**Background**

A toy maker wants a palm-sized, radio-controlled quadcopter with guarded propellers for its indoor range. Beginners will fly it in living rooms, where it will hit walls and furniture and fall on hard floors. The maker moulds plastics and assembles by hand. It expects to sell 100,000 a year.

**Goals**

- Hover for 6 minutes on a charge, on one 3.7 V rechargeable cell and about 4 W, and still climb near the end of the charge.
- Recharge within 45 minutes.
- Keep the blades clear of the guard in a wall bump at 1 m/s, flat or on one corner.
- Fly again after a 1 m fall on a hard floor.
- Take off from short carpet, with at least 6 mm under the belly.
- Let the owner change a broken propeller or guard without tools.
- Hold the radio link over 20 m indoors.

**Constraints**

- At most 85 x 85 mm in plan and 35 mm high, guard included.
- At most 17 g ready to fly.
- The existing 2.4 GHz transmitter and 5 V USB charging lead are kept. The lead ends in a two-pin plug of 1.25 mm pitch (PicoBlade type).
- Indoor use, 0 to 40 °C.
- EN 71-1 and EN IEC 62115 apply. The cell must not be reachable without a tool.
- Factory cost at most 6 US dollars, without transmitter and lead.
- The maker's shop makes no plastic wall under 0.6 mm, tapered edges excepted, and accepts at most one side action in any tool.

## Design

## What 17 grams and six minutes ask for

I plan for 14 g and size the lift for 14.8 g, so each rotor must carry 3.7 g in hover. Six minutes at 4 W takes 0.4 Wh. A 120 mAh cell holds 0.12 × 3.7 = 0.44 Wh, or 6.7 minutes if fully used, and weighs 3.2 g with its protection board.

Two loads shape the structure. A bump at 1 m/s carries ½ × 0.0148 × 1² = 7.4 mJ. A 1 m fall carries 0.0148 × 9.81 × 1 = 0.15 J.

## Choosing the layout

| Choice | Taken | Alternative | Why it loses |
|---|---|---|---|
| Frame | X-shaped circuit board between two thin shells | Moulded frame with a small central board | Eight motor leads would have to run in from the arms; here they end 4.2 mm from each shaft |
| Drive | Brushed motors, propellers on their shafts | Brushless motors | 24 power transistors instead of 4, against a 6-dollar limit |
| Propeller | 30.4 mm, shafts 32 mm apart | 35.4 mm, which fills the 85 mm limit | See below |
| Guard | One rim with four lobes | Plain circle, about 83 mm across | A flat wall meets it halfway between spokes, about 15 mm from either |
| Stance | Two skids | Standing on the motor cages | The cell tray is level with the cages' feet, so the belly would have no clearance |

The larger propeller needs 14% less ideal power (30.4/35.4). It also needs 16% more torque in hover, so the motors' copper loss rises by about a third (1.16²) and eats into the gain. The guard's spans would grow too.

## Lift from a 6 mm motor

The motor is a coreless 6 x 12 mm type, wound for 60,000 rpm without load. I expect 46,000 rpm with the propeller, which is 767 turns a second. With an assumed thrust coefficient of 0.12:

- Thrust: 0.12 × 1.2 × 767² × 0.0304⁴ = 0.072 N, or 7.4 g.
- Torque needed: the ideal disc takes 0.47 W. At an assumed 40% efficiency that is 0.47 / 0.4 / 4,817 rad/s = 0.24 mN·m.
- Torque given: 1.0 × (1 − 46/60) = 0.23 mN·m, so the speed settles about there.

Twice the hover load leaves room to steer. On a nearly empty cell I estimate 5 g. The coefficient is the risk: at 0.06 the craft only just hovers at this speed, so a sample propeller's thrust must be measured before moulds are ordered.

No gearbox is needed, and the motor's own bushes carry the rotor. Each can is pressed up to a shoulder in the upper shell. Six crush ribs on a 5.94 mm circle must hold its stall torque, 1.0 mN·m / 3 mm = 0.33 N at the can's surface; their grip is to be tested, also after the ABS has crept. Below, a cage on the lower shell meets the can's rim, without squeeze, and keeps the motor from sliding out.

Rotors on one diagonal turn clockwise and those on the other anticlockwise, which gives yaw control. Small pips on the clockwise propellers and under their motors' cages pair them up.

## A guard that gives before the blade is touched

The rim lies at blade height, with at least 2.5 mm between blade tips and rim in plan. A flat wall touches the lobes 3.7 mm from where the spokes join, so the spokes take most of the push, not the rim. The spokes dip under the blades and are 2.6 mm deep at the root and 1.05 mm at the rim, because bending is greatest at the root. Each ends on a strut whose back leans on the motor pod.

Four collars slide up the cages and snap over barbs. They are open toward the arms, and their ends hook behind the cages' side posts. The guard is PP, which can flex and snap repeatedly.

## Closing the shells around the cell

The cell lies in a tray with 18.9 x 15.8 mm of room. A 4 mm foam pad is squeezed to 2.6 mm between cell and board and stops it rattling.

Four loop catches hold the shells together during assembly. Then four 1.2 x 8 mm screws pass through skids, lower shell and board into the upper shell. They keep the cell behind a tool. The upper shell's bosses run on through the board, which locates it and gives the screws about 2.5 mm of full thread, two diameters.

## Pieces, materials and tools

At 100,000 a year, moulds pay for every plastic piece.

| Piece | Material | Process | What it asks of the shape |
|---|---|---|---|
| Upper shell | ABS, for stiff motor seats and threads | Injection moulding | 1.05 mm walls; draft; socket window as a 3° shut-off |
| Lower shell | PP, for its catches | Injection moulding | 0.9 mm walls, 0.7 mm in the tray; windows as shut-offs, no slides |
| Guard | PP | Injection moulding | Parting steps from rim to collars |
| Skid, 2 | PA6, for toughness | Injection moulding | One slide for pegs and screw holes; one shape for both sides |
| Propeller, 2 of each hand | PA6 | Injection moulding | Blades about 0.6 mm at their thickest over the outer part, edge tapering to about 0.4 mm |
| Flight board | FR4, 0.8 mm | Etched, routed, reflowed | Rings of 6.2 mm bore for the motors |
| Cell pad | Foam | Die cutting | Flat blank |

Motors, cell, slide switch, charging socket and screws are bought.

## Current, leads and aerial

The slide switch is rated 0.3 A and hover takes about 1 A, so it only works the gate of a main transistor. Four stalled motors draw about 5.3 A. The processor limits the mean to 3 A, and the cell's protection cuts off above 6 A.

The charger gives 0.3 A, under the cell's 0.36 A limit, and waits while the cell is outside 0 to 45 °C. The aerial is a quarter wave of wire, 300 / 2.44 / 4 = 31 mm, curled under the canopy. No lead crosses a moving joint.

## Building and mending it

1. Lay the upper shell on its back and place the finished board on it.
2. Press in the motors and solder their leads.
3. Stick the pad to the cell, solder the cell and fold it over.
4. Snap on the lower shell, add the skids and drive the screws.
5. Push the guard up the cages, then press on the propellers.

The guard comes off downward with the propellers in place. A broken skid costs two screws. A motor means opening the shells and unsoldering two leads.

## Against the brief

| Target | Verdict |
|---|---|
| 85 x 85 x 35 mm | Met: 75 x 75 x 30 mm |
| 17 g | Expected: 14 to 15 g. Motors, cell, switch and socket make 9.0 g; the rest is to be weighed |
| 6 minutes at 4 W, 3.7 V | To be tested; needs 90% of the cell's charge |
| Climb near the end of the charge | To be tested; 5 g estimated against 3.7 g |
| Recharge in 45 minutes | To be tested; 0.12 / 0.3 = 24 minutes plus the final taper |
| Wall bump at 1 m/s | Missed on a corner: estimated contact at 0.8 m/s. Flat to be tested: the estimate of 1.1 m/s leaves little margin |
| 1 m fall | To be tested |
| 6 mm under the belly | Met: 8.4 mm; take-off from short carpet to be tested |
| Tool-free propeller and guard | To be tested: the pull that frees the propeller, and the guard's release force |
| 20 m range | To be tested |
| Existing transmitter and lead | Socket fits the plug; radio pairing to be tested |
| 0 to 40 °C | To be tested |
| Cell behind a tool | Met: four screws |
| EN 71-1, EN IEC 62115 | To be tested |
| 0.6 mm walls | Open for the blades: behind their thickest line, about 0.6 mm, they thin to about 0.4 mm. The shop must say whether it takes this as a tapered edge; if not, they must be thickened. Met elsewhere: in the lower shell's arms, each skid peg's hole stays about 0.7 mm from the recess for the upper shell's boss and from the slot for the motor leads. For this the pegs are only 0.7 mm long and stand close to the screws; 1 mm pegs, 0.14 mm farther out, would leave about 0.45 mm and just under 0.6 mm |
| One side action | Met: only the skid has a slide |
| 6 dollars | Not costed; brushed direct drive, the board as frame and slide-free shells serve it. Parts, moulding and hand assembly are still to be priced |

To meet the corner bump, the guard must become at least twice as stiff against a corner hit: (1 / 0.8)² = 1.56 times would only just do, and the 0.8 m/s is an estimate. The thicker rim and spokes are still to be worked out and bump-tested, and will add mass. As it is, hard hits can bend the rim for good or stop a rotor. The model below still has the soft guard, and no moulds should be ordered until it is changed.

Two weak spots stay open. The blades are thicker than I would like, because of the shop's wall limit. They also pass only about 0.7 mm over the charging socket's hood: the propellers' height tolerance and the blades' bending must be worked out, and the hood lowered if they use that up.

design.py (build123d, millimetres) builds the pieces and their assembly, and ends with product, the parts list, where each made piece names the folder of its shop programs. Its other words: bodies: what moves as one, the first standing still; joins: how the copies of a body hold; joints: a tree, each at 0 in the pose drawn; holds_by: the pair that keeps a setting, or hand, or load; stops: copies that meet at the end of a range; cables: drawn only; order: each copy with the way it comes from, and how far; show: about six seconds of the product at work; yearly: how many are made in a year; spec: the ratings, loads, sizes and flows of such a product; drives: what moves each axis; balances: it walks, flies, swims or balances.

FILE: design.py
"""Nano quadcopter with a propeller guard. The nose points to -y, the tail to +y; left and right are as seen from the nose."""
import functools
import math

from build123d import *


# Layout
PITCH = 32  # between neighbouring shafts
ARM = PITCH / math.sqrt(2)  # from the middle to a shaft
WAIST = 10.3  # from the middle to each hollow flank
FLANK_R = 17.5  # radius of the flanks in plan
POD_R = 4.4  # pods, where they meet the board
ARM_END = ARM - 3  # the arms end inside the pods
DRAFT, SHUT_OFF, ROOT_R = 1, 3, 0.4  # of the mouldings; SHUT_OFF is the draft beside windows, and ROOT_R rounds inside corners
LEAD_IN, PLAY = 0.3, 0.2  # PLAY: between two mouldings
BOARD_Z = 19.2  # the board's underside above the floor
BOARD_T = 0.8
DECK_Z = BOARD_Z + BOARD_T

# Coreless motor 0612, in the fast winding
MOTOR_D, MOTOR_L = 6, 12
FREE_RPM, LOADED_RPM = 60000, 46000  # on 3.7 V, bare and with its propeller
SHAFT_D, SHAFT_OUT = 0.8, 4
NOSE_D, NOSE_H = 2.2, 0.5  # the front bearing
CAP_SUNK = 0.4  # the brush cap lies inside the can's rim
MOTOR_UP = 3.3  # the can's front face above the board
MOTOR_Z = DECK_Z + MOTOR_UP
LEAD_D, LEAD_APART = 0.5, 1.3
LEAD_FROM, LEAD_TO = 0.6, 4.2  # from the shaft toward the middle: out of the cap, and onto the board

# Screws, thread-forming 1.2 x 8, through skid, lower shell and board into the upper shell
SCREW_AT = 14.3  # along the arms
SCREW_D, SCREW_L, SCREW_HEAD_D, SCREW_HEAD_H = 1.2, 8, 2.3, 1
SCREW_CLEAR, SCREW_PILOT, PILOT_DEPTH = 1.4, 0.95, 2.6
BOSS_D, RIB = 2.9, 1
SPIGOT_D, SPIGOT_L = 2.8, 1.8  # the bosses run on through the board: they locate it and the lower shell, and give 2 d of full thread
SPIGOT_HOLE = SPIGOT_D + PLAY

# Upper shell; z = 0 on the board's top
WALL = 1.05  # the thinnest that ABS fills with a margin
DOME_H, DOME_R = 4.4, 120
SHOULDER_R, SHOULDER_LEAN, SHOULDER_BLEND = 5.3, 3, 1.7
POD_BLEND = 1.2  # where an arm meets its pod
CANOPY_RISE, CANOPY_BEVEL, CANOPY_BLEND = 0.9, 1.6, 1.5
CANOPY_NOSE, CANOPY_NOSE_W, CANOPY_TAIL, CANOPY_TAIL_W, CANOPY_CORNER = -7.6, 12.2, 12, 13.8, 4
HOOD_W, HOOD_FRONT, HOOD_H, HOOD_LEAN = 6.6, 5.7, 5.4, 6
CUP_R, CUP_H, CUP_EDGE, CUP_EYE = 4, MOTOR_UP + 1, 0.4, 4
CUP_BORE = MOTOR_D + 0.2
GRIP_D, GRIP_RIBS, GRIP_ANGLE = MOTOR_D - 0.06, 6, 6  # crush ribs that centre the can and take its torque; a thumb presses it home
SKIRT_H, SKIRT_TOP = 1.3, 2.7
NIB_R, NIB_H, NIB_ANGLE = 4.95, 1.3, 35

# Lower shell, in PP for its loop catches and cages; z = 0 on the board's underside
PAN_WALL = 0.9
PAN_H, PAN_DRAFT, PAN_EDGE = 2.8, 4, 1
TRAY_L, TRAY_W, TRAY_H, TRAY_WALL, TRAY_CORNER, TRAY_EDGE = 20.3, 17.2, 10.8, 0.7, 2.3, 1.3
VENT_L, VENT_W, VENT_PITCH, VENTS = 10, 1.6, 4.4, 4
RING_H = 2
CAGE_R, CAGE_BORE, CAGE_LEDGE_R = 4, MOTOR_D + 0.04, 2.5  # the bore is narrowest at the can's rear end
CAGE_LEDGE = MOTOR_L - MOTOR_UP - BOARD_T  # bears on the can's rim and keeps it against the cup's shoulder
CAGE_FLOOR = CAGE_LEDGE + 1.2  # room for the leads
CAGE_H, POST_W = CAGE_FLOOR + PAN_WALL, 1.4  # the posts widen from their feet by SHUT_OFF
CAGE_EDGE, FOOT_D = 1.8, 1.4
BARB_R, BARB_L, BARB_ANGLE = 4.75, 3, 18
CATCH_IN, CATCH_OUT, CATCH_ANGLE = 4.55, 5.35, 84
CATCH_WINDOW, CATCH_BAR, CATCH_RAMP = 4.7, 1.3, 0.9
CATCH_Z = BOARD_T + NIB_H + PLAY  # the bar's underside
LIP_R, LIP_ANGLE = 5.55, 28
LEAD_SLOT_W, LEAD_SLOT_END = 2.2, LEAD_TO + 0.45
SOLDER_ROOM_L, SOLDER_ROOM_W, SOLDER_ROOM_H = 2.4, 2.8, 0.9  # over the motor leads' joints
LIGHT_W, LIGHT_H = 2.2, 1  # windows for the LED at each tip and for the charging lamp

# Guard; z = 0 in the rim's middle
GUARD_W, RIM_D, RIM_Z = 75, 1.15, 26.8
LOBE_AT, NOTCH_R = 18.7, 7
LOBE_R = (GUARD_W - RIM_D) / 2 - LOBE_AT
NOTCH_AT = LOBE_AT + math.sqrt((LOBE_R + NOTCH_R) ** 2 - LOBE_AT**2)
BEAD_D, BEAD_W, BEAD_ANGLE = 1.85, 0.9, 12.5
TAB_L, TAB_T, TAB_H, TAB_CORNER, TAB_BLEND = 5.8, 1, 3.2, 0.6, 0.9
SPOKE_W, SPOKE_INSET, SPOKE_DROP = 1, 1, 7
SPOKE_ROOT, SPOKE_TIP = 2.6, 1.05  # a spoke's depth at its strut and at the rim
STRUT_W, STRUT_CORNER = 1.3, 0.35
STRUT_BACK, STRUT_FOOT, STRUT_HEAD = 4.4, 5.8, 6.5  # from the shaft: its back, which leans on the pod, and its front at collar and spoke
COLLAR_IN, COLLAR_OUT, COLLAR_H, COLLAR_ANGLE = CAGE_R + 0.03, 4.95, 2.4, 226
COLLAR_SHIFT = 0.3  # its outside lies off centre, so that it is thickest between the struts
HOOK_T, HOOK_IN, HOOK_OUT = 1, 3.1, 4.7  # the collar's ends hook square behind the cage's side posts
HOOK_AT = POST_W / 2 + (CAGE_H - RING_H) * math.tan(math.radians(SHUT_OFF)) + 0.05
COLLAR_TOP = BOARD_Z - RING_H - RIM_Z
BARB_Z = -RING_H - COLLAR_H - PLAY

# Skids; z = 0 on the floor
SKID_BOW, SKID_W, SKID_T, SKID_END = 15.5, 2.2, 1.1, 11.6
LEG_AT, LEG_D, LEG_FOOT_D, LEG_H = 12, 2.5, 1.7, BOARD_Z - PAN_H
EYE_D, EYE_H = 3.2, 2.4  # the screws' eyes on top of the legs, stronger than the legs
PEG_AT, PEG_D, PEG_L = 11.7, 1.2, 0.7  # locating pegs, short and near the screws, to leave 0.7 of wall to the bosses' recesses and the lead slots
PEG_HOLE, PEG_DEPTH = PEG_D + PLAY, PEG_L + PLAY

# Propellers; z = 0 in the blades' middle
PROP_Z, HUB_D, HUB_BELOW, HUB_ABOVE = 26.6, 2.8, 2.1, 2.4
HUB_BORE, HUB_FLATS = SHAFT_D + 0.1, SHAFT_D - 0.05  # the shaft is pressed between three flats
HUB_STOP = MOTOR_Z + SHAFT_OUT - PROP_Z  # the bore's floor, on the shaft's end
HUB_PIT_D, HUB_PIT = 0.8, 0.9  # the hole in the hub's top
CAMBER, TRAILING_EDGE = 0.06, 0.4  # camber over chord, and the edge's thickness
BLADE = [  # radius, width in plan, blade angle and thickness, which is the least that PA6 fills
    (1, 1.6, 28, 0.75), (1.8, 1.9, 27, 0.75), (3, 2.6, 26, 0.7), (6, 3.8, 23, 0.68), (8, 4.2, 20, 0.66), (10, 4.3, 18, 0.65),
    (12, 3.9, 16, 0.65), (13.2, 3.4, 15, 0.65), (14.1, 2.8, 14, 0.65), (14.7, 2.1, 14, 0.62), (15.05, 1.3, 14, 0.55), (15.2, 0.5, 14, 0.45)]
CUFF_R, CUFF_W, CUFF_T = 1.9, 2.4, 1.3  # the band round each blade's root
PIP_D, PIP_H, PIP_ON_BLADE, PIP_ON_CAGE = 0.7, 0.3, 3.2, 1.5  # pips under the clockwise propellers and under their motors' cages pair them up
ROTORS = {  # side in x, side in y, 1 anticlockwise from above, the blades' angle at rest
    "tail right": (1, 1, 1, 124), "tail left": (-1, 1, -1, 33), "nose left": (-1, -1, 1, 120), "nose right": (1, -1, -1, 56)}

# Flight board
RING_BORE = MOTOR_D + 0.2
LEAD_PAD_L, LEAD_PAD_W = 1.5, 0.9  # the motor leads are soldered flat on the underside
AERIAL_HOLE, CELL_HOLE = 0.5, 1
CELL_PADS = [(7.6, 3), (7.6, -3)]  # plus, minus
THERMISTOR_PAD, LAMP_AT = (8.95, 1.3), (9.2, 3.2)  # on the underside: the cell's third lead, and the charging lamp
AERIAL_PAD, AERIAL_D, AERIAL_H, AERIAL_CURL = (8.5, -5), 0.5, 2.1, 3.6

# Slide switch, PCM12, under the board's tail
SWITCH_L, SWITCH_W, SWITCH_H, SWITCH_Y = 6.7, 2.6, 1.4, 8.6
SWITCH_PEG, SWITCH_PEG_HOLE, SWITCH_PEGS_APART = 0.75, 0.9, 3
SWITCH_PINS = (-2.25, 0.75, 2.25)
LEVER_W, LEVER_T, LEVER_OUT, LEVER_TRAVEL = 1.3, 0.8, 1.5, 1.5
SWITCH_WINDOW_W, SWITCH_WINDOW_H = 8.6, 1.6

# Charging socket, PicoBlade 53261, two pins at 1.25 mm, under the hood
SOCKET_W, SOCKET_L, SOCKET_H, SOCKET_EARS, SOCKET_PITCH, SOCKET_MOUTH = 4.25, 4.2, 3.4, 7.65, 1.25, 9.6
SOCKET_WINDOW_W, SOCKET_WINDOW_H = 4.7, 3.7

# Cell 751517 and its pad
CELL_T, CELL_W, CELL_L = 7.5, 15, 18.5  # the length is over the protection board and its tape
CELL_LEAD_D, CELL_LEAD_AT = 0.8, 5.4
TAPE_L, TAPE_T, TAPE_Z = 3, 3.6, 1
CELL_Z = BOARD_Z - TRAY_H + TRAY_WALL
PAD_L, PAD_W, PAD_T, PAD_CORNER = 15, 14, 4, 1  # covers the pouch's face; drawn free, and squeezed by a third between cell and board
PAD_Z = (CELL_Z + CELL_T + BOARD_Z - PAD_T) / 2

UP, DOWN = (0, 0, 1), (0, 0, -1)
ON_BASE, UNDER_BASE = (Align.CENTER, Align.CENTER, Align.MIN), (Align.CENTER, Align.CENTER, Align.MAX)


def slope(degrees):
    return math.tan(math.radians(degrees))


def at_pods():
    """The four shafts; at each, +x points outward along the arm."""
    return PolarLocations(ARM, 4, start_angle=45)


def at_screws():
    return PolarLocations(SCREW_AT, 4, start_angle=45)


def turned(profile, angle=360, rounded=()):
    """A polygon of (r, z) revolved through an angle about +x; rounded lists the corners that take the root radius."""
    with BuildPart() as body:
        with BuildSketch(Plane.XZ.rotated((0, 0, -angle / 2))) as side:
            Polygon(*profile, align=None)
            for corner in rounded:
                fillet(side.vertices().sort_by_distance(profile[corner])[0], ROOT_R)
        revolve(axis=Axis.Z, revolution_arc=angle)
    return body.part


def flank_edges(part):
    """The long edges between the hollow flanks and the face on top of or under them."""
    return part.edges().filter_by(lambda e: e.length > WAIST and abs((e @ 0.5).Z) > 0.5 and (e @ 0.5).length < ARM_END)


def drafted(plan, z0, z1, grow):
    """A prism that is the rectangle plan (length, width, corner) at z0, and wider by grow a side at z1."""
    length, width, corner = plan
    with BuildPart() as body:
        with BuildSketch(Plane((0, 0, z1), x_dir=(1, 0, 0), z_dir=(0, 0, z0 - z1))):
            if corner:
                RectangleRounded(length + 2 * grow, width + 2 * grow, corner + grow)
            else:
                Rectangle(length + 2 * grow, width + 2 * grow)
        extrude(amount=abs(z1 - z0), taper=math.degrees(math.atan(grow / abs(z1 - z0))))
    return body.part


# Upper shell
@functools.cache
def dome(inset=0.0, rise=0.0, flanks=4):
    """The domed cross. inset gives the room inside it; rise, with the tail's flank alone, the canopy's crown."""
    lean, shoulder = math.radians(SHOULDER_LEAN), SHOULDER_R + 2 * rise
    with BuildPart() as flank:
        with BuildSketch(Plane.XZ):
            Rectangle(FLANK_R + shoulder, 4 * DOME_H, align=(Align.MIN, Align.CENTER))
            with Locations((FLANK_R + shoulder * math.cos(lean), -shoulder * math.sin(lean))):
                Circle(shoulder - inset, mode=Mode.SUBTRACT)
        revolve(axis=Axis.Z)
    top, radius = DOME_H + rise - inset, DOME_R - inset
    with BuildPart() as body:
        with BuildSketch(Plane.XZ):
            with BuildLine():
                crown = CenterArc((0, top - radius), radius, 90, -math.degrees(math.asin(ARM_END / radius)))
                Polyline(crown @ 1, (ARM_END, 0), (0, 0), crown @ 0)
            make_face()
        revolve(axis=Axis.Z)
        with PolarLocations(WAIST + FLANK_R, flanks, start_angle=90):
            add(flank.part, mode=Mode.SUBTRACT)
        fillet(flank_edges(body.part), SHOULDER_BLEND - inset)
    return body.part


def canopy(inset=0.0):
    """The raised panel with its bevelled border, open toward the tail."""
    foot, side = DOME_H - 0.4 - inset, inset / 2
    with BuildPart() as panel:
        for z, less in ((1 + inset, side - 0.15), (foot, side), (DOME_H + CANOPY_RISE + 0.05 - inset, side + CANOPY_BEVEL)):
            with BuildSketch(Plane.XY.offset(z)) as plan:
                nose, tail = CANOPY_NOSE_W / 2 - less, CANOPY_TAIL_W / 2 - less
                Polygon((-nose, CANOPY_NOSE + less), (nose, CANOPY_NOSE + less), (tail, CANOPY_TAIL), (-tail, CANOPY_TAIL), align=None)
                fillet(plan.vertices().group_by(Axis.Y)[0], CANOPY_CORNER - less / 2)
        loft(ruled=True)
        add(dome(inset + 0.1, CANOPY_RISE + 0.1, 1), mode=Mode.INTERSECT)
        if not inset:
            crease = panel.edges().filter_by(lambda e: (e @ 0.5).Z > DOME_H + 0.22 and abs((e @ 0.5).X) + max(-(e @ 0.5).Y, 0) > CANOPY_TAIL_W / 3)
            fillet(crease, CANOPY_BLEND)
    return panel.part


def hood(inset=0.0):
    """The flat-topped hump over the charging socket."""
    with BuildPart() as hump:
        for z in (0, HOOD_H - inset):
            back, lean = WAIST - 0.05 - inset - z * slope(HOOD_LEAN), z * slope(2 * DRAFT)
            front = HOOD_FRONT + inset / 2 + lean
            with BuildSketch(Plane.XY.offset(z)):
                with Locations((0, (front + back) / 2)):
                    Rectangle(HOOD_W - 2 * (inset + lean), back - front)
        loft(ruled=True)
        if not inset:
            fillet(hump.edges().filter_by(lambda e: (e @ 0.5).Z > 1), 0.35)
    return hump.part


def cup():
    """A motor cup: a skirt on the board, and a narrower cap."""
    with BuildPart() as pod:
        with BuildSketch(Plane.XZ) as side:
            Polygon((0, 0), (POD_R, 0), (POD_R - 0.07, SKIRT_H), (CUP_R + 0.05, SKIRT_TOP), (CUP_R, CUP_H), (0, CUP_H), align=None)
            fillet(side.vertices().filter_by(lambda v: 0 < v.Y < CUP_H), 1.5)
            fillet(side.vertices().group_by(Axis.Y)[-1].sort_by(Axis.X)[-1], CUP_EDGE)
        revolve(axis=Axis.Z)
    return pod.part


def spigot():
    edge = SPIGOT_D / 2
    return turned([(0, 0), (edge, 0), (edge - 0.02, LEAD_IN - SPIGOT_L), (edge - 0.2, -SPIGOT_L), (0, -SPIGOT_L)])


@functools.cache
def upper_skin():
    with BuildPart() as skin:
        add(dome())
        with at_pods():
            add(cup())
        necks = skin.edges().filter_by(lambda e: ARM - POD_R - 0.2 < math.hypot((e @ 0.5).X, (e @ 0.5).Y) < ARM - 2 and e.length < MOTOR_D)
        fillet(necks.filter_by(GeomType.CIRCLE, reverse=True), POD_BLEND)
        add(canopy())
        add(hood())
        with at_pods():
            add(turned([(POD_R - 0.3, 0), (NIB_R + 0.02, 0), (NIB_R, NIB_H), (POD_R - 0.3, NIB_H)], NIB_ANGLE))  # nib for the loop catch
            add(turned([(0, MOTOR_UP), (CUP_EYE / 2, MOTOR_UP), (CUP_EYE / 2 + 0.03, CUP_H), (0, CUP_H)]), mode=Mode.SUBTRACT)  # eye for the shaft and the front bearing
        with at_screws():
            add(spigot())
    return skin.part


@functools.cache
def upper_room():
    """All that is hollow from below: the room over the board, motor seats, screw pilots and the socket's window."""
    bore = CUP_BORE / 2
    with BuildPart() as room:
        add(dome(WALL))
        add(canopy(WALL))
        add(hood(WALL))
        with at_screws():  # bosses, each tied to the walls by a rib
            Cone(BOSS_D / 2, BOSS_D / 2 + 0.08, DOME_H, align=ON_BASE, mode=Mode.SUBTRACT)
            add(drafted((RIB, 2 * POD_R, 0), 0, DOME_H, 0.06), mode=Mode.SUBTRACT)
        with at_pods():
            Cone(CUP_R - 0.02, CUP_R + 0.06, DOME_H, align=ON_BASE, mode=Mode.SUBTRACT)
            add(turned([(0, 0), (bore + LEAD_IN, 0), (bore, 2 * LEAD_IN), (bore, MOTOR_UP), (0, MOTOR_UP)], rounded=[3]))  # seat for the 6 mm motor can
            with PolarLocations(0, GRIP_RIBS):
                add(turned([(bore + 0.2, 0.4), (GRIP_D / 2, SKIRT_H), (GRIP_D / 2, MOTOR_UP), (bore + 0.2, MOTOR_UP)], GRIP_ANGLE), mode=Mode.SUBTRACT)
        with at_screws():
            add(turned([(0, -SPIGOT_L), (SCREW_D / 2 + 0.05, -SPIGOT_L), (SCREW_PILOT / 2, LEAD_IN - SPIGOT_L), (SCREW_PILOT / 2, PILOT_DEPTH), (0, PILOT_DEPTH)]))
        with Locations((0, WAIST)):
            add(drafted((SOCKET_WINDOW_W, 2 * SOCKET_L, 0), SOCKET_WINDOW_H, 0, SOCKET_WINDOW_H * slope(SHUT_OFF)))  # for the socket and its plug
    return room.part


@functools.cache
def make_upper_shell():
    with BuildPart() as shell:
        add(upper_skin())
        add(upper_room(), mode=Mode.SUBTRACT)
    return shell.part


# Lower shell
def pan(inset=0.0):
    """The shallow cross under the board; inset gives the room inside it."""
    depth = PAN_H - inset
    with BuildPart() as body:
        Cylinder(ARM_END, depth, align=UNDER_BASE)
        with PolarLocations(WAIST + FLANK_R, 4):
            Cone(FLANK_R + inset + depth * slope(PAN_DRAFT), FLANK_R + inset, depth, align=UNDER_BASE, mode=Mode.SUBTRACT)
        fillet(flank_edges(body.part), max(PAN_EDGE - inset, 0.3))
    return body.part


def tray(inset=0.0):
    """The cell's tray."""
    with BuildPart() as body:
        add(drafted((TRAY_L - 2 * inset, TRAY_W - 2 * inset, TRAY_CORNER - inset), inset - TRAY_H, 0, (TRAY_H - inset) * slope(DRAFT / 2 + 0.1)))
        fillet(body.edges().group_by(Axis.Z)[0], TRAY_EDGE - inset)
    return body.part


def ring():
    return turned([(0, 0), (POD_R, 0), (POD_R - 0.04, -RING_H), (0, -RING_H)])


def catch_window():
    return drafted((4 * POD_R, CATCH_WINDOW, 0), CATCH_Z, -RING_H, 0.2)


@functools.cache
def catch():
    """The loop that snaps over a nib of the upper shell, with a lip for the fingernail."""
    top = CATCH_Z + CATCH_BAR
    with BuildPart() as loop:
        add(turned([(POD_R - 0.3, -RING_H), (CATCH_OUT - 0.1, -RING_H), (CATCH_OUT, 0), (CATCH_OUT - 0.03, top), (NIB_R + 0.1, top), (CATCH_IN, top - CATCH_RAMP),
                    (CATCH_IN - 0.03, 0), (POD_R - 0.3, 0)], CATCH_ANGLE))
        add(turned([(CATCH_OUT - 0.15, CATCH_Z), (LIP_R, CATCH_Z), (LIP_R - 0.03, top), (CATCH_OUT - 0.15, top)], LIP_ANGLE))
        add(catch_window(), mode=Mode.SUBTRACT)
    return loop.part


def cage_bars():
    """The two bars that a cage's posts and floor are cut from."""
    grow = CAGE_H * slope(SHUT_OFF)
    with BuildPart() as bars:
        with Locations((POD_R / 2, 0)):
            add(drafted((POD_R, POST_W, 0), -CAGE_H, 0, grow))
        add(drafted((POST_W, 2 * POD_R, 0), -CAGE_H, 0, grow))
    return bars.part


def cage():
    """A motor cage: ring, three posts with a floor and a foot, two barbs for the guard, and the loop catch."""
    with BuildPart() as pod:
        with BuildSketch(Plane.XZ.rotated((0, 0, 180))) as side:
            Polygon((0, 0), (CAGE_R, 0), (CAGE_R - 0.09, -CAGE_H), (0, -CAGE_H), align=None)
            fillet(side.vertices().group_by(Axis.Y)[0].sort_by(Axis.X)[-1], CAGE_EDGE)
        revolve(axis=Axis.Z)
        add(cage_bars(), mode=Mode.INTERSECT)
        add(ring())
        add(catch())
        add(turned([(0, -CAGE_H), (FOOT_D / 2, -CAGE_H), (FOOT_D / 2 - 0.05, 0.3 - TRAY_H), (FOOT_D / 2 - 0.3, -TRAY_H), (0, -TRAY_H)]))
        with PolarLocations(0, 2, start_angle=90):
            add(turned([(CAGE_R - 0.3, BARB_Z), (BARB_R, BARB_Z), (BARB_R - 0.02, BARB_Z - 0.4), (CAGE_R - 0.3, BARB_Z - BARB_L)], BARB_ANGLE))
    return pod.part


def lead_slot():
    """The way up for a motor's leads, and the room for their solder."""
    with BuildPart() as slot:
        with Locations((-LEAD_SLOT_END / 2, 0)):
            add(drafted((LEAD_SLOT_END, LEAD_SLOT_W, 0.5), -PAN_H, 0, 0.05))
        with Locations((-LEAD_TO, 0)):
            add(drafted((SOLDER_ROOM_L, SOLDER_ROOM_W, 0.4), -SOLDER_ROOM_H, 0, 0.03))
    return slot.part


def cage_room():
    """The room for a motor can and its leads, the LED's window, and the ways down to the barbs."""
    bore, back = CAGE_BORE / 2, CAGE_R - 0.06
    with BuildPart() as way:
        add(turned([(back - 0.03, 0), (CATCH_OUT + 0.3, 0), (CATCH_OUT, BARB_Z), (back, BARB_Z)], 2 * BARB_ANGLE))
        add(drafted((4 * POD_R, BARB_R * math.radians(BARB_ANGLE + 1), 0), BARB_Z, 0, -BARB_Z * slope(SHUT_OFF)), mode=Mode.INTERSECT)
    with BuildPart() as room:
        with Locations((POD_R - 1, 0)):
            add(drafted((3, LIGHT_W, 0), -LIGHT_H, 0, 0.04))
        add(ring(), mode=Mode.INTERSECT)
        add(turned([(0, 0), (bore + LEAD_IN + 0.05, 0), (bore + 0.08, -2 * LEAD_IN), (bore, -CAGE_LEDGE), (CAGE_LEDGE_R, -CAGE_LEDGE), (CAGE_LEDGE_R - 0.4, -CAGE_FLOOR), (0, -CAGE_FLOOR)], rounded=[5]))
        add(lead_slot())
        with PolarLocations(0, 2, start_angle=90):
            add(way.part)
    return room.part


def pip():
    return turned([(0, 0), (PIP_D / 2, 0), (PIP_D / 2 - 0.1, -PIP_H), (0, -PIP_H)])


@functools.cache
def lower_skin():
    with BuildPart() as skin:
        add(pan())
        add(tray())
        fillet(skin.edges(Select.NEW).filter_by(lambda e: (e @ 0.5).Z < -PAN_EDGE), ROOT_R)
        with at_pods():
            add(cage())
        with Locations(*[pod * Pos(PIP_ON_CAGE, 0, -CAGE_H) for pod, (_, _, hand, _) in zip(at_pods().local_locations, ROTORS.values()) if hand < 0]):
            add(pip())
        with GridLocations(2 * PEG_AT, 2 * PEG_AT, 2, 2):  # seats for the skids' pegs
            add(turned([(0, PEG_DEPTH - PAN_H), (PEG_HOLE / 2, PEG_DEPTH - PAN_H), (PEG_HOLE / 2, LEAD_IN - PAN_H), (PEG_HOLE / 2 + 0.1, -PAN_H), (0, -PAN_H)]), mode=Mode.SUBTRACT)
        with BuildSketch(Plane.XY.offset(-TRAY_H)):
            with GridLocations(VENT_PITCH, 0, VENTS, 1):
                SlotOverall(VENT_L, VENT_W, rotation=90)
        extrude(amount=TRAY_WALL, taper=2 * DRAFT, mode=Mode.SUBTRACT)
    return skin.part


@functools.cache
def lower_room():
    """All that is hollow from above."""
    with BuildPart() as room:
        add(pan(PAN_WALL))
        with at_screws():  # the arms are solid round the screws and the skids' pegs
            with Locations((POD_R - SPIGOT_HOLE / 2 - TRAY_WALL, 0)):
                add(drafted((2 * POD_R, 2 * POD_R, 0), 0, -PAN_H, 0.05), mode=Mode.SUBTRACT)
            Cone(SPIGOT_HOLE / 2, SPIGOT_HOLE / 2 + 0.04, SPIGOT_L - BOARD_T + PLAY, align=UNDER_BASE)
            Cone(SCREW_CLEAR / 2, SCREW_CLEAR / 2 + 0.03, PAN_H, align=UNDER_BASE)
        add(tray(TRAY_WALL))
        with at_pods():
            add(cage_room())
        with Locations((0, WAIST)):
            add(drafted((SWITCH_WINDOW_W, 3, 0), -SWITCH_WINDOW_H, 0, 0.1))
        with Locations((WAIST, LAMP_AT[1])):
            add(drafted((3, LIGHT_W, 0), -LIGHT_H, 0, 0.06))
    return room.part


@functools.cache
def make_lower_shell():
    with BuildPart() as shell:
        add(lower_skin())
        add(lower_room(), mode=Mode.SUBTRACT)
    return shell.part


# Guard
def spoke_path():
    """A spoke's middle line as (distance from the shaft, z): level out of its strut, and in one sweep up to the rim."""
    reach = LOBE_AT - PITCH / 2 + math.sqrt(LOBE_R**2 - (LOBE_AT - PITCH / 2 + SPOKE_INSET) ** 2)
    with BuildLine() as path:
        TangentArc((STRUT_BACK + 1, -SPOKE_DROP), (reach, 0), tangent=(1, 0))
    return path.line.edge()


def spoke_planes():
    """The upright planes of a lobe's two spokes, seen from its shaft with +x along the arm."""
    return [Plane.XZ.rotated((0, 0, 45 * side)).offset(-side * SPOKE_INSET) for side in (1, -1)]


def spoke():
    """Oval, and deepest at the root, where a bump bends it most. It lies in the plane XZ."""
    path = Plane.XZ * spoke_path()
    with BuildPart() as arm:
        for k in range(5):
            with BuildSketch(Plane(path @ (k / 4), x_dir=(0, 1, 0), z_dir=path % (k / 4))):
                Ellipse(SPOKE_W / 2, (SPOKE_ROOT + (SPOKE_TIP - SPOKE_ROOT) * (k / 4) ** 2) / 2)
        loft()
    return arm.part


def strut():
    """Carries a spoke up from the collar. Its back lies along the pod, which takes a push on the rim at the spoke's own height."""
    top = SPOKE_ROOT / 2 + 0.15 - SPOKE_DROP
    rows = [  # z, back, front, width
        (COLLAR_TOP - COLLAR_H, STRUT_BACK + 0.05, STRUT_FOOT - 0.3, STRUT_W - 0.05), (COLLAR_TOP, STRUT_BACK, STRUT_FOOT, STRUT_W),
        (-SPOKE_DROP, STRUT_BACK + 0.04, STRUT_HEAD, STRUT_W - 0.08), (top, STRUT_BACK + 0.06, STRUT_FOOT, STRUT_W - 0.2)]
    with BuildPart() as post:
        for z, back, front, width in rows:
            with BuildSketch(Plane.XY.offset(z)):
                with Locations(((back + front) / 2, 0)):
                    RectangleRounded(front - back, width, STRUT_CORNER)
        loft(ruled=True)
    return post.part


def collar():
    """The clip that slides up a cage and snaps over its barbs, open toward the arm, with its two spokes."""
    low = COLLAR_TOP - COLLAR_H
    arm, post = spoke(), strut()
    with BuildPart() as clip:
        add(turned([(COLLAR_IN + 0.02, low), (STRUT_HEAD, low), (STRUT_HEAD, COLLAR_TOP), (COLLAR_IN + LEAD_IN, COLLAR_TOP), (COLLAR_IN, COLLAR_TOP - 0.5)], COLLAR_ANGLE))
        with Locations((COLLAR_SHIFT, 0, COLLAR_TOP)):
            Cone(COLLAR_OUT - COLLAR_H * slope(DRAFT), COLLAR_OUT, COLLAR_H, align=UNDER_BASE, mode=Mode.INTERSECT)
        with BuildSketch(Plane.XY.offset(COLLAR_TOP)) as hooks:
            with Locations((-HOOK_AT, HOOK_IN)):
                Rectangle(HOOK_T, HOOK_OUT - HOOK_IN, align=(Align.MAX, Align.MIN))
            fillet(hooks.vertices().group_by(Axis.Y)[-1], 0.45 * HOOK_T)
            fillet(hooks.vertices().group_by(Axis.Y)[0], 0.15)
            mirror(about=Plane.XZ)
        extrude(amount=COLLAR_H, dir=DOWN, taper=DRAFT)
        with Locations(*[Rot(0, 0, 45 * side) * Pos(0, side * SPOKE_INSET) for side in (1, -1)]):
            add(post)
            add(arm)
    return clip.part


@functools.cache
def make_guard():
    turn = math.degrees(math.asin(LOBE_AT / (LOBE_R + NOTCH_R)))  # half of a notch's arc
    lobes, notches = PolarLocations(LOBE_AT * math.sqrt(2), 4, start_angle=45), PolarLocations(NOTCH_AT, 4)
    arcs = []
    for radius, angle, about in ((LOBE_R, 90 + 2 * turn, 0), (NOTCH_R, 2 * turn, 180)):
        with BuildPart() as arc:
            with BuildSketch(Plane.XZ.rotated((0, 0, about - angle / 2))):
                with Locations((radius, 0)):
                    Circle(RIM_D / 2)
            revolve(axis=Axis.Z, revolution_arc=angle)
        arcs.append(arc.part)
    with BuildPart() as bead:
        with BuildSketch(Plane.XY) as side:
            Polygon((0, -BEAD_W), (RIM_D / 2 - 0.2, -BEAD_W), (BEAD_D / 2 + 0.15, 0), (RIM_D / 2 - 0.2, BEAD_W), (0, BEAD_W), align=None)
            fillet(side.vertices().sort_by(Axis.X)[-1], BEAD_W / 2)
        revolve(axis=Axis.Y)
    with BuildPart() as tab:  # upright bumper on each lobe's corner
        with BuildSketch(Plane.XZ.rotated((0, 0, -15))) as side:
            with Locations((LOBE_R, 0)):
                Trapezoid(TAB_T, TAB_H, 90 - DRAFT, align=(Align.CENTER, Align.MIN))
            fillet(side.vertices().group_by(Axis.Y)[-1], 0.3)
        revolve(axis=Axis.Z, revolution_arc=30)
        with BuildSketch(Plane.YZ) as face:
            Trapezoid(TAB_L, TAB_H + 0.05, 90 - 3 * DRAFT, align=(Align.CENTER, Align.MIN))
            fillet(face.vertices().group_by(Axis.Y)[-1], TAB_CORNER)
            Rectangle(TAB_L + 3 * TAB_BLEND, RIM_D / 5, align=(Align.CENTER, Align.MIN))
            fillet(face.vertices().group_by(Axis.Y)[1].sort_by(Axis.X)[1:3], TAB_BLEND)
        extrude(amount=LOBE_R + TAB_T, mode=Mode.INTERSECT)
    with BuildPart() as guard:
        with lobes:
            add(arcs[0])
        with notches:
            add(arcs[1])
            with PolarLocations(NOTCH_R, 2, 180 - BEAD_ANGLE, 2 * BEAD_ANGLE, endpoint=True):
                add(bead.part)
        with lobes:
            add(tab.part)
        with at_pods():
            add(collar())
        fillet(guard.edges(Select.NEW), ROOT_R)  # where the spokes run into the rim
    return guard.part


# Skid
def runner_radius():
    bow = SKID_BOW - LEG_AT
    return (SKID_END**2 + bow**2) / (2 * bow)


def eye_holes():
    """The right skid's two screw holes, each on its face under the arm."""
    return [Pos(at.position.X, at.position.Y, LEG_H) for at in at_screws().local_locations if at.position.X > 0]


@functools.cache
def make_skid():
    """The right skid: a bowed runner and two legs, each with an eye for a screw and a peg. The left one is the same, turned round."""
    radius, reach = runner_radius(), LEG_AT * math.sqrt(2) - SCREW_AT
    half = math.degrees(math.asin(SKID_END / radius))
    with BuildPart() as skid:
        with BuildSketch():
            with BuildLine(mode=Mode.PRIVATE) as bow:
                CenterArc((SKID_BOW - radius, 0), radius, -half, 2 * half)
            SlotArc(bow.line.edge(), SKID_W)
        extrude(amount=SKID_T)
        fillet(skid.edges().filter_by(Plane.XY), ROOT_R)
        for side in (1, -1):
            for y, z, d in ((SKID_END, SKID_T / 2, LEG_FOOT_D), (LEG_AT, LEG_H - EYE_H, LEG_D - 0.05)):
                with BuildSketch(Plane.XY.offset(z)):
                    with Locations((LEG_AT, side * y)):
                        Circle(d / 2)
            loft(ruled=True)
            with Locations((PEG_AT, side * PEG_AT, LEG_H)):
                add(turned([(0, 0), (PEG_D / 2, 0), (PEG_D / 2, PEG_L - LEAD_IN), (PEG_D / 2 - 0.15, PEG_L), (0, PEG_L)]))
        with BuildSketch(Plane.XY.offset(LEG_H)):
            with PolarLocations(SCREW_AT, 2, -45, 90, endpoint=True):
                Circle(EYE_D / 2)
                with Locations((reach / 2, 0)):
                    SlotCenterToCenter(reach, LEG_D)
        extrude(amount=-EYE_H)
        with Locations(*eye_holes()):
            Hole(SCREW_CLEAR / 2, EYE_H)
    return skid.part


# Propellers
def camber_line(width, angle, share):
    """The point (y, z) of a blade's middle line at that share of the chord behind the leading edge."""
    y = width * (0.5 - share)
    return Vector(y, y * slope(angle) + 4 * CAMBER * width * share * (1 - share))


def blade_section(width, angle, thick):
    """A cambered aerofoil: a round nose, thickest in front of the middle, and tapering to the trailing edge."""
    points = []
    for k in range(16):
        turn = math.pi * k / 8
        share, side = (1 - math.cos(turn)) / 2, math.sin(turn)
        half = thick / 2 - (thick - TRAILING_EDGE) / 2 * share**2
        points.append(camber_line(width, angle, share) + Vector(0, half * math.tanh((2 + 2 * share) * side)))
    return Edge.make_spline(points, periodic=True, parameters=list(range(17)))


def hub_bore():
    """The room for the 0.8 shaft: a blind bore with three flats, which give way locally without straining the hub, and a lead-in."""
    with BuildPart() as bore:
        with BuildSketch(Plane.XY.offset(HUB_STOP)):
            Circle(HUB_BORE / 2)
            RegularPolygon(HUB_FLATS / 2, 3, major_radius=False, mode=Mode.INTERSECT)
        extrude(amount=-HUB_STOP - HUB_BELOW)
        add(turned([(0, -HUB_BELOW), (HUB_BORE / 2 + 0.15, -HUB_BELOW), (HUB_FLATS / 2 - 0.05, 0.5 - HUB_BELOW), (0, 0.5 - HUB_BELOW)]))
    return bore.part


@functools.cache
def make_propeller_ccw():
    with BuildPart() as blade:
        for radius, *section in BLADE:
            with BuildSketch(Plane.YZ.offset(radius)):
                make_face(blade_section(*section))
        loft()
    with BuildPart() as cuff:
        with BuildSketch(Plane.YZ.offset(HUB_BORE / 2)):
            Ellipse(CUFF_W / 2, CUFF_T / 2, rotation=BLADE[0][2])
        extrude(amount=CUFF_R - HUB_BORE / 2)
    with BuildPart() as propeller:
        with BuildSketch(Plane.XZ) as side:
            Polygon((0, -HUB_BELOW), (HUB_D / 2, -HUB_BELOW), (HUB_D / 2, 0), (HUB_D / 2 - 0.05, HUB_ABOVE), (0, HUB_ABOVE), align=None)
            fillet(side.vertices().group_by(Axis.Y)[-1].sort_by(Axis.X)[-1], 0.9)
        revolve(axis=Axis.Z)
        with PolarLocations(0, 2):
            add(blade.part)
            add(cuff.part)
        add(hub_bore(), mode=Mode.SUBTRACT)
        with Locations((0, 0, HUB_ABOVE)):
            Hole(HUB_PIT_D / 2, HUB_PIT)
    return propeller.part


def make_propeller_cw():
    with BuildPart() as propeller:
        add(make_propeller_ccw())
        mirror(about=Plane.XZ, mode=Mode.REPLACE)
        with Locations((0, 0, PIP_H / 2)):
            with PolarLocations(PIP_ON_BLADE, 2):
                Cone(PIP_D / 2 - 0.1, PIP_D / 2, 2 * PIP_H, align=UNDER_BASE)
    return propeller.part


# Flight board
def lead_pads():
    """Each motor's two solder pads, as (x, y)."""
    places = [pod * Pos(-LEAD_TO, side * LEAD_APART / 2) for pod in at_pods().local_locations for side in (1, -1)]
    return [(p.position.X, p.position.Y) for p in places]


def board_outline():
    with BuildSketch() as outline:
        Circle(ARM)
        with PolarLocations(WAIST + FLANK_R, 4):
            Circle(FLANK_R, mode=Mode.SUBTRACT)
        with at_pods():
            Circle(POD_R)
        fillet(outline.vertices().filter_by(lambda v: math.hypot(v.X, v.Y) < ARM and min(abs(v.X), abs(v.Y)) > 1), POD_BLEND)
        with at_pods():
            Circle(RING_BORE / 2, mode=Mode.SUBTRACT)  # for the 6 mm motor can
    return outline.sketch


def make_flight_board():
    with BuildPart() as board:
        extrude(board_outline(), BOARD_T)
        with at_screws():
            Hole(SPIGOT_HOLE / 2)
        with Locations(AERIAL_PAD):
            Hole(AERIAL_HOLE / 2)
        with Locations(*CELL_PADS):
            Hole(CELL_HOLE / 2)
        with Locations((0, SWITCH_Y)):
            with GridLocations(SWITCH_PEGS_APART, 0, 2, 1):
                Hole(SWITCH_PEG_HOLE / 2)
    return board.part


def make_cell_pad():
    with BuildPart() as pad:
        with BuildSketch():
            RectangleRounded(PAD_L, PAD_W, PAD_CORNER)
        extrude(amount=PAD_T)
    return pad.part


# Bought parts
def make_motor_can():
    with BuildPart() as can:
        Cylinder(MOTOR_D / 2, MOTOR_L, align=UNDER_BASE)
        fillet(can.edges().group_by(Axis.Z)[-1], 0.4)  # drawn can: rounded at the front, rolled over the brush cap at the rear
        Cylinder(NOSE_D / 2, NOSE_H, align=ON_BASE)
        with Locations((0, 0, -MOTOR_L)):
            Cylinder(MOTOR_D / 2 - 0.5, 2 * CAP_SUNK, mode=Mode.SUBTRACT)
        with PolarLocations(MOTOR_D * 0.3, 3, 90):
            Hole(0.35, 0.6)  # vent dimples
        with Locations((0, 0, NOSE_H)):
            Hole(SHAFT_D / 2 + 0.03, MOTOR_L - 1.5)
    return can.part


def make_motor_shaft():
    with BuildPart() as shaft:
        with Locations((0, 0, SHAFT_OUT)):
            Cylinder(SHAFT_D / 2, SHAFT_OUT + MOTOR_L - 3, align=UNDER_BASE)
        chamfer(shaft.edges().group_by(Axis.Z)[-1], 0.1)
    return shaft.part


def make_cell():
    with BuildPart() as cell:
        with Locations((-TAPE_L / 2, 0, CELL_T / 2)):
            Box(CELL_L - TAPE_L, CELL_W, CELL_T)
        fillet(cell.edges(), 1)
    return cell.part


def make_cell_protection():
    """The cell's tabs and protection board under yellow tape."""
    with BuildPart() as tape:
        with Locations(((CELL_L - TAPE_L) / 2, 0, TAPE_Z + TAPE_T / 2)):
            Box(TAPE_L, CELL_W - 2, TAPE_T)
        fillet(tape.faces().sort_by(Axis.X)[-1].edges(), 0.6)
    return tape.part


def make_switch_body():
    with BuildPart() as body:
        Box(SWITCH_L, SWITCH_W, SWITCH_H, align=UNDER_BASE)
        with GridLocations(SWITCH_PEGS_APART, 0, 2, 1):
            Cylinder(SWITCH_PEG / 2, 0.5, align=ON_BASE)
        with Locations(*[(x, -SWITCH_W / 2) for x in SWITCH_PINS]):
            Box(0.4, 1.8, 0.15, align=UNDER_BASE)
        with GridLocations(SWITCH_L, SWITCH_W - 0.4, 2, 2):  # the frame's solder lugs
            Box(1, 0.4, 0.15, align=UNDER_BASE)
        with Locations((0, SWITCH_W / 2, -SWITCH_H / 2)):
            Box(LEVER_W + LEVER_TRAVEL, SWITCH_W, LEVER_T + 0.1, mode=Mode.SUBTRACT)
    return body.part


def make_switch_lever():
    with BuildPart() as lever:
        with Locations((0, 0.05, -SWITCH_H / 2)):
            Box(LEVER_W, SWITCH_W / 2 + LEVER_OUT, LEVER_T, align=(Align.CENTER, Align.MIN, Align.CENTER))
        fillet(lever.edges().filter_by(Axis.Z).group_by(Axis.Y)[-1], 0.15)
    return lever.part


def make_charging_socket():
    """Its mouth lies on y = 0 and faces +y."""
    with BuildPart() as socket:
        Box(SOCKET_W, SOCKET_L, SOCKET_H, align=(Align.CENTER, Align.MAX, Align.MIN))
        with Locations((0, -1)):
            Box(SOCKET_EARS, 2.6, 1.4, align=(Align.CENTER, Align.MAX, Align.MIN))
        with Locations((0, 0, SOCKET_H / 2)):
            Box(SOCKET_W - 1, 2 * (SOCKET_L - 1), SOCKET_H - 1, mode=Mode.SUBTRACT)
        with GridLocations(SOCKET_PITCH, 0, 2, 1):
            with Locations((0, 0.5 - SOCKET_L, SOCKET_H / 2)):
                Box(0.32, 2.8, 0.5, align=(Align.CENTER, Align.MIN, Align.CENTER))  # pins
            with Locations((0, -SOCKET_L)):
                Box(0.32, 1.8, 0.25, align=ON_BASE)  # their solder tails
    return socket.part


def make_screw():
    with BuildPart() as screw:
        add(turned([(0, -SCREW_L), (0.1, -SCREW_L), (SCREW_D / 2, 0.96 - SCREW_L), (SCREW_D / 2, 0), (SCREW_HEAD_D / 2, 0), (SCREW_HEAD_D / 2, 0.58), (0.75, SCREW_HEAD_H), (0, SCREW_HEAD_H)]))
        with Locations((0, 0, SCREW_HEAD_H)):
            with PolarLocations(0, 2, angular_range=180):
                Box(1.3, 0.3, 1.1, mode=Mode.SUBTRACT)  # cross recess
    return screw.part


def rotor_place(name, z):
    side_x, side_y, _, angle = ROTORS[name]
    return Location((side_x * PITCH / 2, side_y * PITCH / 2, z), angle)


def cable(diameter, colour, *points):
    return {"d": diameter, "finish": f"{colour} plastic", "through": [["frame", [round(v, 2) for v in at], [round(v, 3) for v in way]] for at, way in points]}


def motor_leads():
    """Out of each brush cap, in a loop under the can's rim, and up to its pad under the board. The colours mark the direction."""
    cap, loop = MOTOR_Z - MOTOR_L + CAP_SUNK, (LEAD_TO - LEAD_FROM) / 2
    leads = []
    for pod, (_, _, hand, _) in zip(at_pods().local_locations, ROTORS.values()):
        inward = -pod.x_axis.direction
        for side, colour in zip((1, -1), ("white", "black") if hand > 0 else ("red", "blue")):
            at = lambda along, z: (pod * Pos(-along, side * LEAD_APART / 2, z)).position
            leads.append(cable(LEAD_D, colour, (at(LEAD_FROM, cap), DOWN), (at(LEAD_FROM + loop, cap - loop), inward), (at(LEAD_TO, cap), UP), (at(LEAD_TO, BOARD_Z), UP)))
    return leads


def cell_leads():
    """From the taped end of the cell, crosswise up to the board: long enough to be soldered with the cell folded aside."""
    top = CELL_Z + TAPE_Z + TAPE_T
    bend = (BOARD_Z - top) / 2
    leads = []
    for (x, y), way, aside, diameter, colour in (
            (CELL_PADS[0], 1, 0.6, CELL_LEAD_D, "red"), (CELL_PADS[1], -1, -0.6, CELL_LEAD_D, "black"), (THERMISTOR_PAD, 1, -0.2, LEAD_D, "yellow")):
        start, lane = -way * CELL_LEAD_AT, x + aside * diameter
        leads.append(cable(diameter, colour, ((lane, start, top), UP), ((lane, start + way * bend, top + bend), (0, way, 0)),
                           ((lane, y - way * bend, top + bend), (0, way, 0)), ((x, y, BOARD_Z), UP)))
    return leads


def aerial():
    """A quarter wave of wire, 31 mm, curled under the canopy."""
    x, y = AERIAL_PAD
    z, r = DECK_Z + AERIAL_H, AERIAL_CURL
    return cable(AERIAL_D, "white", ((x, y, DECK_Z), UP), ((x - AERIAL_H, y, z), (-1, 0, 0)), ((-3, y, z), (-1, 0, 0)), ((-3 - r, y + r, z), (0, 1, 0)),
                 ((-3, y + 2 * r, z), (1, 0, 0)), ((4, y + 2 * r, z), (1, 0, 0)))


def spun(*turns):
    return {name: 360 * n for name, n in zip(ROTORS, turns)}

if __name__ == "__main__":
    can, shaft, screw, skid = make_motor_can(), make_motor_shaft(), make_screw(), make_skid()
    ccw, cw = make_propeller_ccw(), make_propeller_cw()
    assembly = Compound(children=[
        Location((0, 0, BOARD_Z)) * make_lower_shell(),  # Lower shell-1
        Location((0, 0, DECK_Z)) * make_upper_shell(),  # Upper shell-1
        Location((0, 0, RIM_Z)) * make_guard(),  # Guard-1
        *[Location((0, 0, 0), angle) * skid for angle in (0, 180)],  # Skid
        Location((0, 0, BOARD_Z)) * make_flight_board(),  # Flight board-1
        Location((0, SWITCH_Y, BOARD_Z)) * make_switch_body(),  # Switch body-1
        Location((-LEVER_TRAVEL / 2, SWITCH_Y, BOARD_Z)) * make_switch_lever(),  # Switch lever-1
        Location((0, SOCKET_MOUTH, DECK_Z)) * make_charging_socket(),  # Charging socket-1
        Location((0, 0, CELL_Z)) * make_cell(),  # Cell-1
        Location((0, 0, CELL_Z)) * make_cell_protection(),  # Cell protection-1
        Location((-TAPE_L / 2, 0, PAD_Z)) * make_cell_pad(),  # Cell pad-1
        *[rotor_place(name, MOTOR_Z) * can for name in ROTORS],  # Motor can
        *[rotor_place(name, MOTOR_Z) * shaft for name in ROTORS],  # Motor shaft
        *[rotor_place(name, PROP_Z) * ccw for name in ROTORS if ROTORS[name][2] > 0],  # Propeller CCW
        *[rotor_place(name, PROP_Z) * cw for name in ROTORS if ROTORS[name][2] < 0],  # Propeller CW
        *[place * Location((0, 0, LEG_H - EYE_H), (180, 0, 0)) * screw for place in at_screws().local_locations],  # Screw
    ])

MOTOR = f"coreless motor 0612 for micro quadcopters, shaft 0.8, 3.7 V, {FREE_RPM} rpm without load, 2 ohm, leads 0.5"
CANS = [f"Motor can-{k}" for k in range(1, 5)]
PROPELLERS = dict(zip(ROTORS, ("Propeller CCW-1", "Propeller CW-1", "Propeller CCW-2", "Propeller CW-2")))
CELL = "lithium polymer pouch cell 751517, 3.7 V, 120 mAh, 25C, 50C in bursts, charge 3C, with protection board (6 A), 10k thermistor and three leads, 7.5 x 15 x 18.5 overall"
SWITCH = "slide switch PCM12, SPDT, surface mount, side lever, 6 V 0.3 A"
product = {
    "name": "Nano quadcopter with propeller guard",
    "yearly": 100000,
    "pieces": {
        "Upper shell": {"folder": "upper_shell", "material": "ABS", "finish": "#d80f18 plastic"},
        "Lower shell": {"folder": "lower_shell", "material": "PP", "finish": "#d80f18 plastic"},
        "Guard": {"folder": "guard", "material": "PP", "finish": "#f00c16 plastic"},
        "Skid": {"folder": "skid", "material": "PA6", "finish": "#f00c16 plastic"},
        "Propeller CCW": {"folder": "propeller_ccw", "material": "PA6", "finish": "black plastic"},
        "Propeller CW": {"folder": "propeller_cw", "material": "PA6", "finish": "black plastic"},
        "Flight board": {"folder": "flight_board", "material": "FR4", "finish": "black solder mask"},
        "Cell pad": {"folder": "cell_pad", "material": "foam", "finish": "black foam"},
        "Motor can": {"bought": MOTOR, "material": "steel, nickel plated", "finish": "nickel", "grams": 1.33},
        "Motor shaft": {"bought": MOTOR, "material": "stainless steel", "finish": "steel", "grams": 0.068},
        "Cell": {"bought": CELL, "material": "foil pouch, lithium polymer", "finish": "silver foil", "grams": 3},
        "Cell protection": {"bought": CELL, "material": "circuit board under polyimide tape", "finish": "yellow tape", "grams": 0.2},
        "Switch body": {"bought": SWITCH, "material": "tinned steel", "finish": "zinc steel", "grams": 0.08},
        "Switch lever": {"bought": SWITCH, "material": "PA6", "finish": "#b9823c plastic", "grams": 0.01},  # a nylon that bears reflow
        "Charging socket": {"bought": "board socket Molex PicoBlade 53261-0271, 2 pins, 1.25 mm, 1 A", "material": "PA6", "finish": "ivory plastic", "grams": 0.08},  # a nylon that bears reflow, with tinned pins
        "Screw": {"bought": "TAPPING 1.2x8"},
    },
    "bodies": {
        "frame": ["Lower shell-1"],
        "switch lever": ["Switch lever-1"],
        **{f"{name} rotor": [f"Motor shaft-{k}", PROPELLERS[name]] for k, name in enumerate(ROTORS, 1)},
    },
    "joins": [
        ["Upper shell-1", "Lower shell-1", "snap"],
        ["Guard-1", "Lower shell-1", "snap"],
        ["Switch body-1", "Flight board-1", "solder"],
        ["Charging socket-1", "Flight board-1", "solder"],
        ["Cell pad-1", "Cell-1", "glue"],  # the foam is self-adhesive
        *[[can, "Upper shell-1", "press"] for can in CANS],
        *[[PROPELLERS[name], f"Motor shaft-{k}", "press"] for k, name in enumerate(ROTORS, 1)],
    ],
    "joints": [
        *[{"name": name, "type": "hinge", "on": "frame", "moves": f"{name} rotor", "at": list(rotor_place(name, MOTOR_Z).position), "axis": [0, 0, ROTORS[name][2]]} for name in ROTORS],
        {"name": "power switch", "type": "slide", "on": "frame", "moves": "switch lever", "at": [0, SWITCH_Y, BOARD_Z - SWITCH_H / 2], "axis": [1, 0, 0],
         "range": [0, LEVER_TRAVEL], "holds_by": ["Switch lever-1", "Switch body-1"]},
    ],
    "stops": [{"joint": "power switch", "at": end, "between": ["Switch lever-1", "Switch body-1"]} for end in (0, LEVER_TRAVEL)],
    # At full throttle each rotor lifts an estimated 7.5 g on a fresh cell and 5 g on a nearly empty one, against a quarter of the weight, 3.7 g; "peak" is the stall torque.
    "drives": [{"joint": name, "by": [f"Motor can-{k}", f"Motor shaft-{k}"], "rated": 0.00025, "peak": 0.001, "speed": 6 * LOADED_RPM, "brake": False} for k, name in enumerate(ROTORS, 1)],
    "balances": True,
    # VBAT, 3.7 V (3.2 to 4.2), 3 A and 5.5 A in bursts: the cell, by its red and black leads to J1; the return passes the shunt R15.
    # VUSB, 5 V, 0.3 A: from the USB lead at J2 through the charger U5 to VBAT. U5 waits while the cell's thermistor, on J4, is outside 0 to 45 C, and lights D9 until the cell is full.
    # VM, 3.7 V, 3 A and 5.5 A in bursts: VBAT through the P-channel switch Q5. The slide switch SW1 works its gate, so OFF cuts the motors and the logic alike.
    # +3V0, 3 V, 50 mA: from VM by the regulator U4, for processor U1, inertial sensor U2 (I2C) and radio U3 (SPI, wire aerial on J3).
    # LEDs D5 to D8, 4 mA each: from VM through resistors to two of the processor's pins.
    # Motors M1 to M4, 0.6 A each at full throttle on a fresh cell and 1.85 A stalled: two leads each, from VM to the low-side switches Q1 to Q4 (5 A), with flyback diodes D1 to D4.
    # All four stalled draw 5.3 A through the cell's own 0.2 ohm. U1 reads R15, holds the mean to 3 A, and stops the motors within 0.2 s when a blocked rotor adds its 1 A.
    # The cell's protection board is the fuse: it cuts off above 6 A, at an overcharge and at an empty cell. There are no brakes, encoders or fans.
    "cables": [*motor_leads(), *cell_leads(), aerial()],
    "order": [
        {"group": "cell", "steps": [{"put": ["Cell-1", "Cell protection-1"]}, {"put": ["Cell pad-1"], "from": [0, 0, 1], "travel": 8}]},
        {"group": "board", "steps": [
            {"put": ["Flight board-1"]},
            {"put": ["Switch body-1", "Switch lever-1"], "from": [0, 0, -1], "travel": 5},
            {"put": ["Charging socket-1"], "from": [0, 0, 1], "travel": 5},
        ]},
        {"put": ["Upper shell-1"]},  # it lies on its back in a nest until the guard is on
        {"put": ["@board"], "from": [0, 0, -1], "travel": 8},
        *[{"put": [f"Motor can-{k}", f"Motor shaft-{k}"], "from": [0, 0, -1], "travel": 12} for k in range(1, 5)],  # each is pressed to its cup's shoulder, then soldered
        {"put": ["@cell"], "from": [0, 0, -1], "travel": 15},
        {"put": ["Lower shell-1"], "from": [0, 0, -1], "travel": 15},
        {"put": ["Skid-1", "Skid-2"], "from": [0, 0, -1], "travel": 12},
        {"put": [f"Screw-{k}" for k in range(1, 5)], "from": [0, 0, -1], "travel": 25},
        {"put": ["Guard-1"], "from": [0, 0, -1], "travel": 32},
        {"put": list(PROPELLERS.values()), "from": [0, 0, 1], "travel": 8},
    ],
    "show": [
        {"move": {"power switch": LEVER_TRAVEL}, "seconds": 0.5},
        {"light": True, "seconds": 0.5},
        {"move": spun(1, 1, 1, 1), "seconds": 1, "steady": True},
        {"move": spun(4, 4, 4, 4), "seconds": 1, "steady": True},
        {"move": spun(8, 6, 8, 6), "seconds": 1, "steady": True},
        {"move": spun(10, 10, 10, 10), "seconds": 1, "steady": True},
        {"move": spun(14, 14, 12, 12), "seconds": 1, "steady": True},
        {"move": spun(15, 15, 13, 13), "seconds": 0.8},
    ],
    "spec": {"size": [GUARD_W, GUARD_W, RIM_Z + TAB_H], "grams": 14, "volts": 3.7, "watts": 4, "run_hours": 0.1},
}
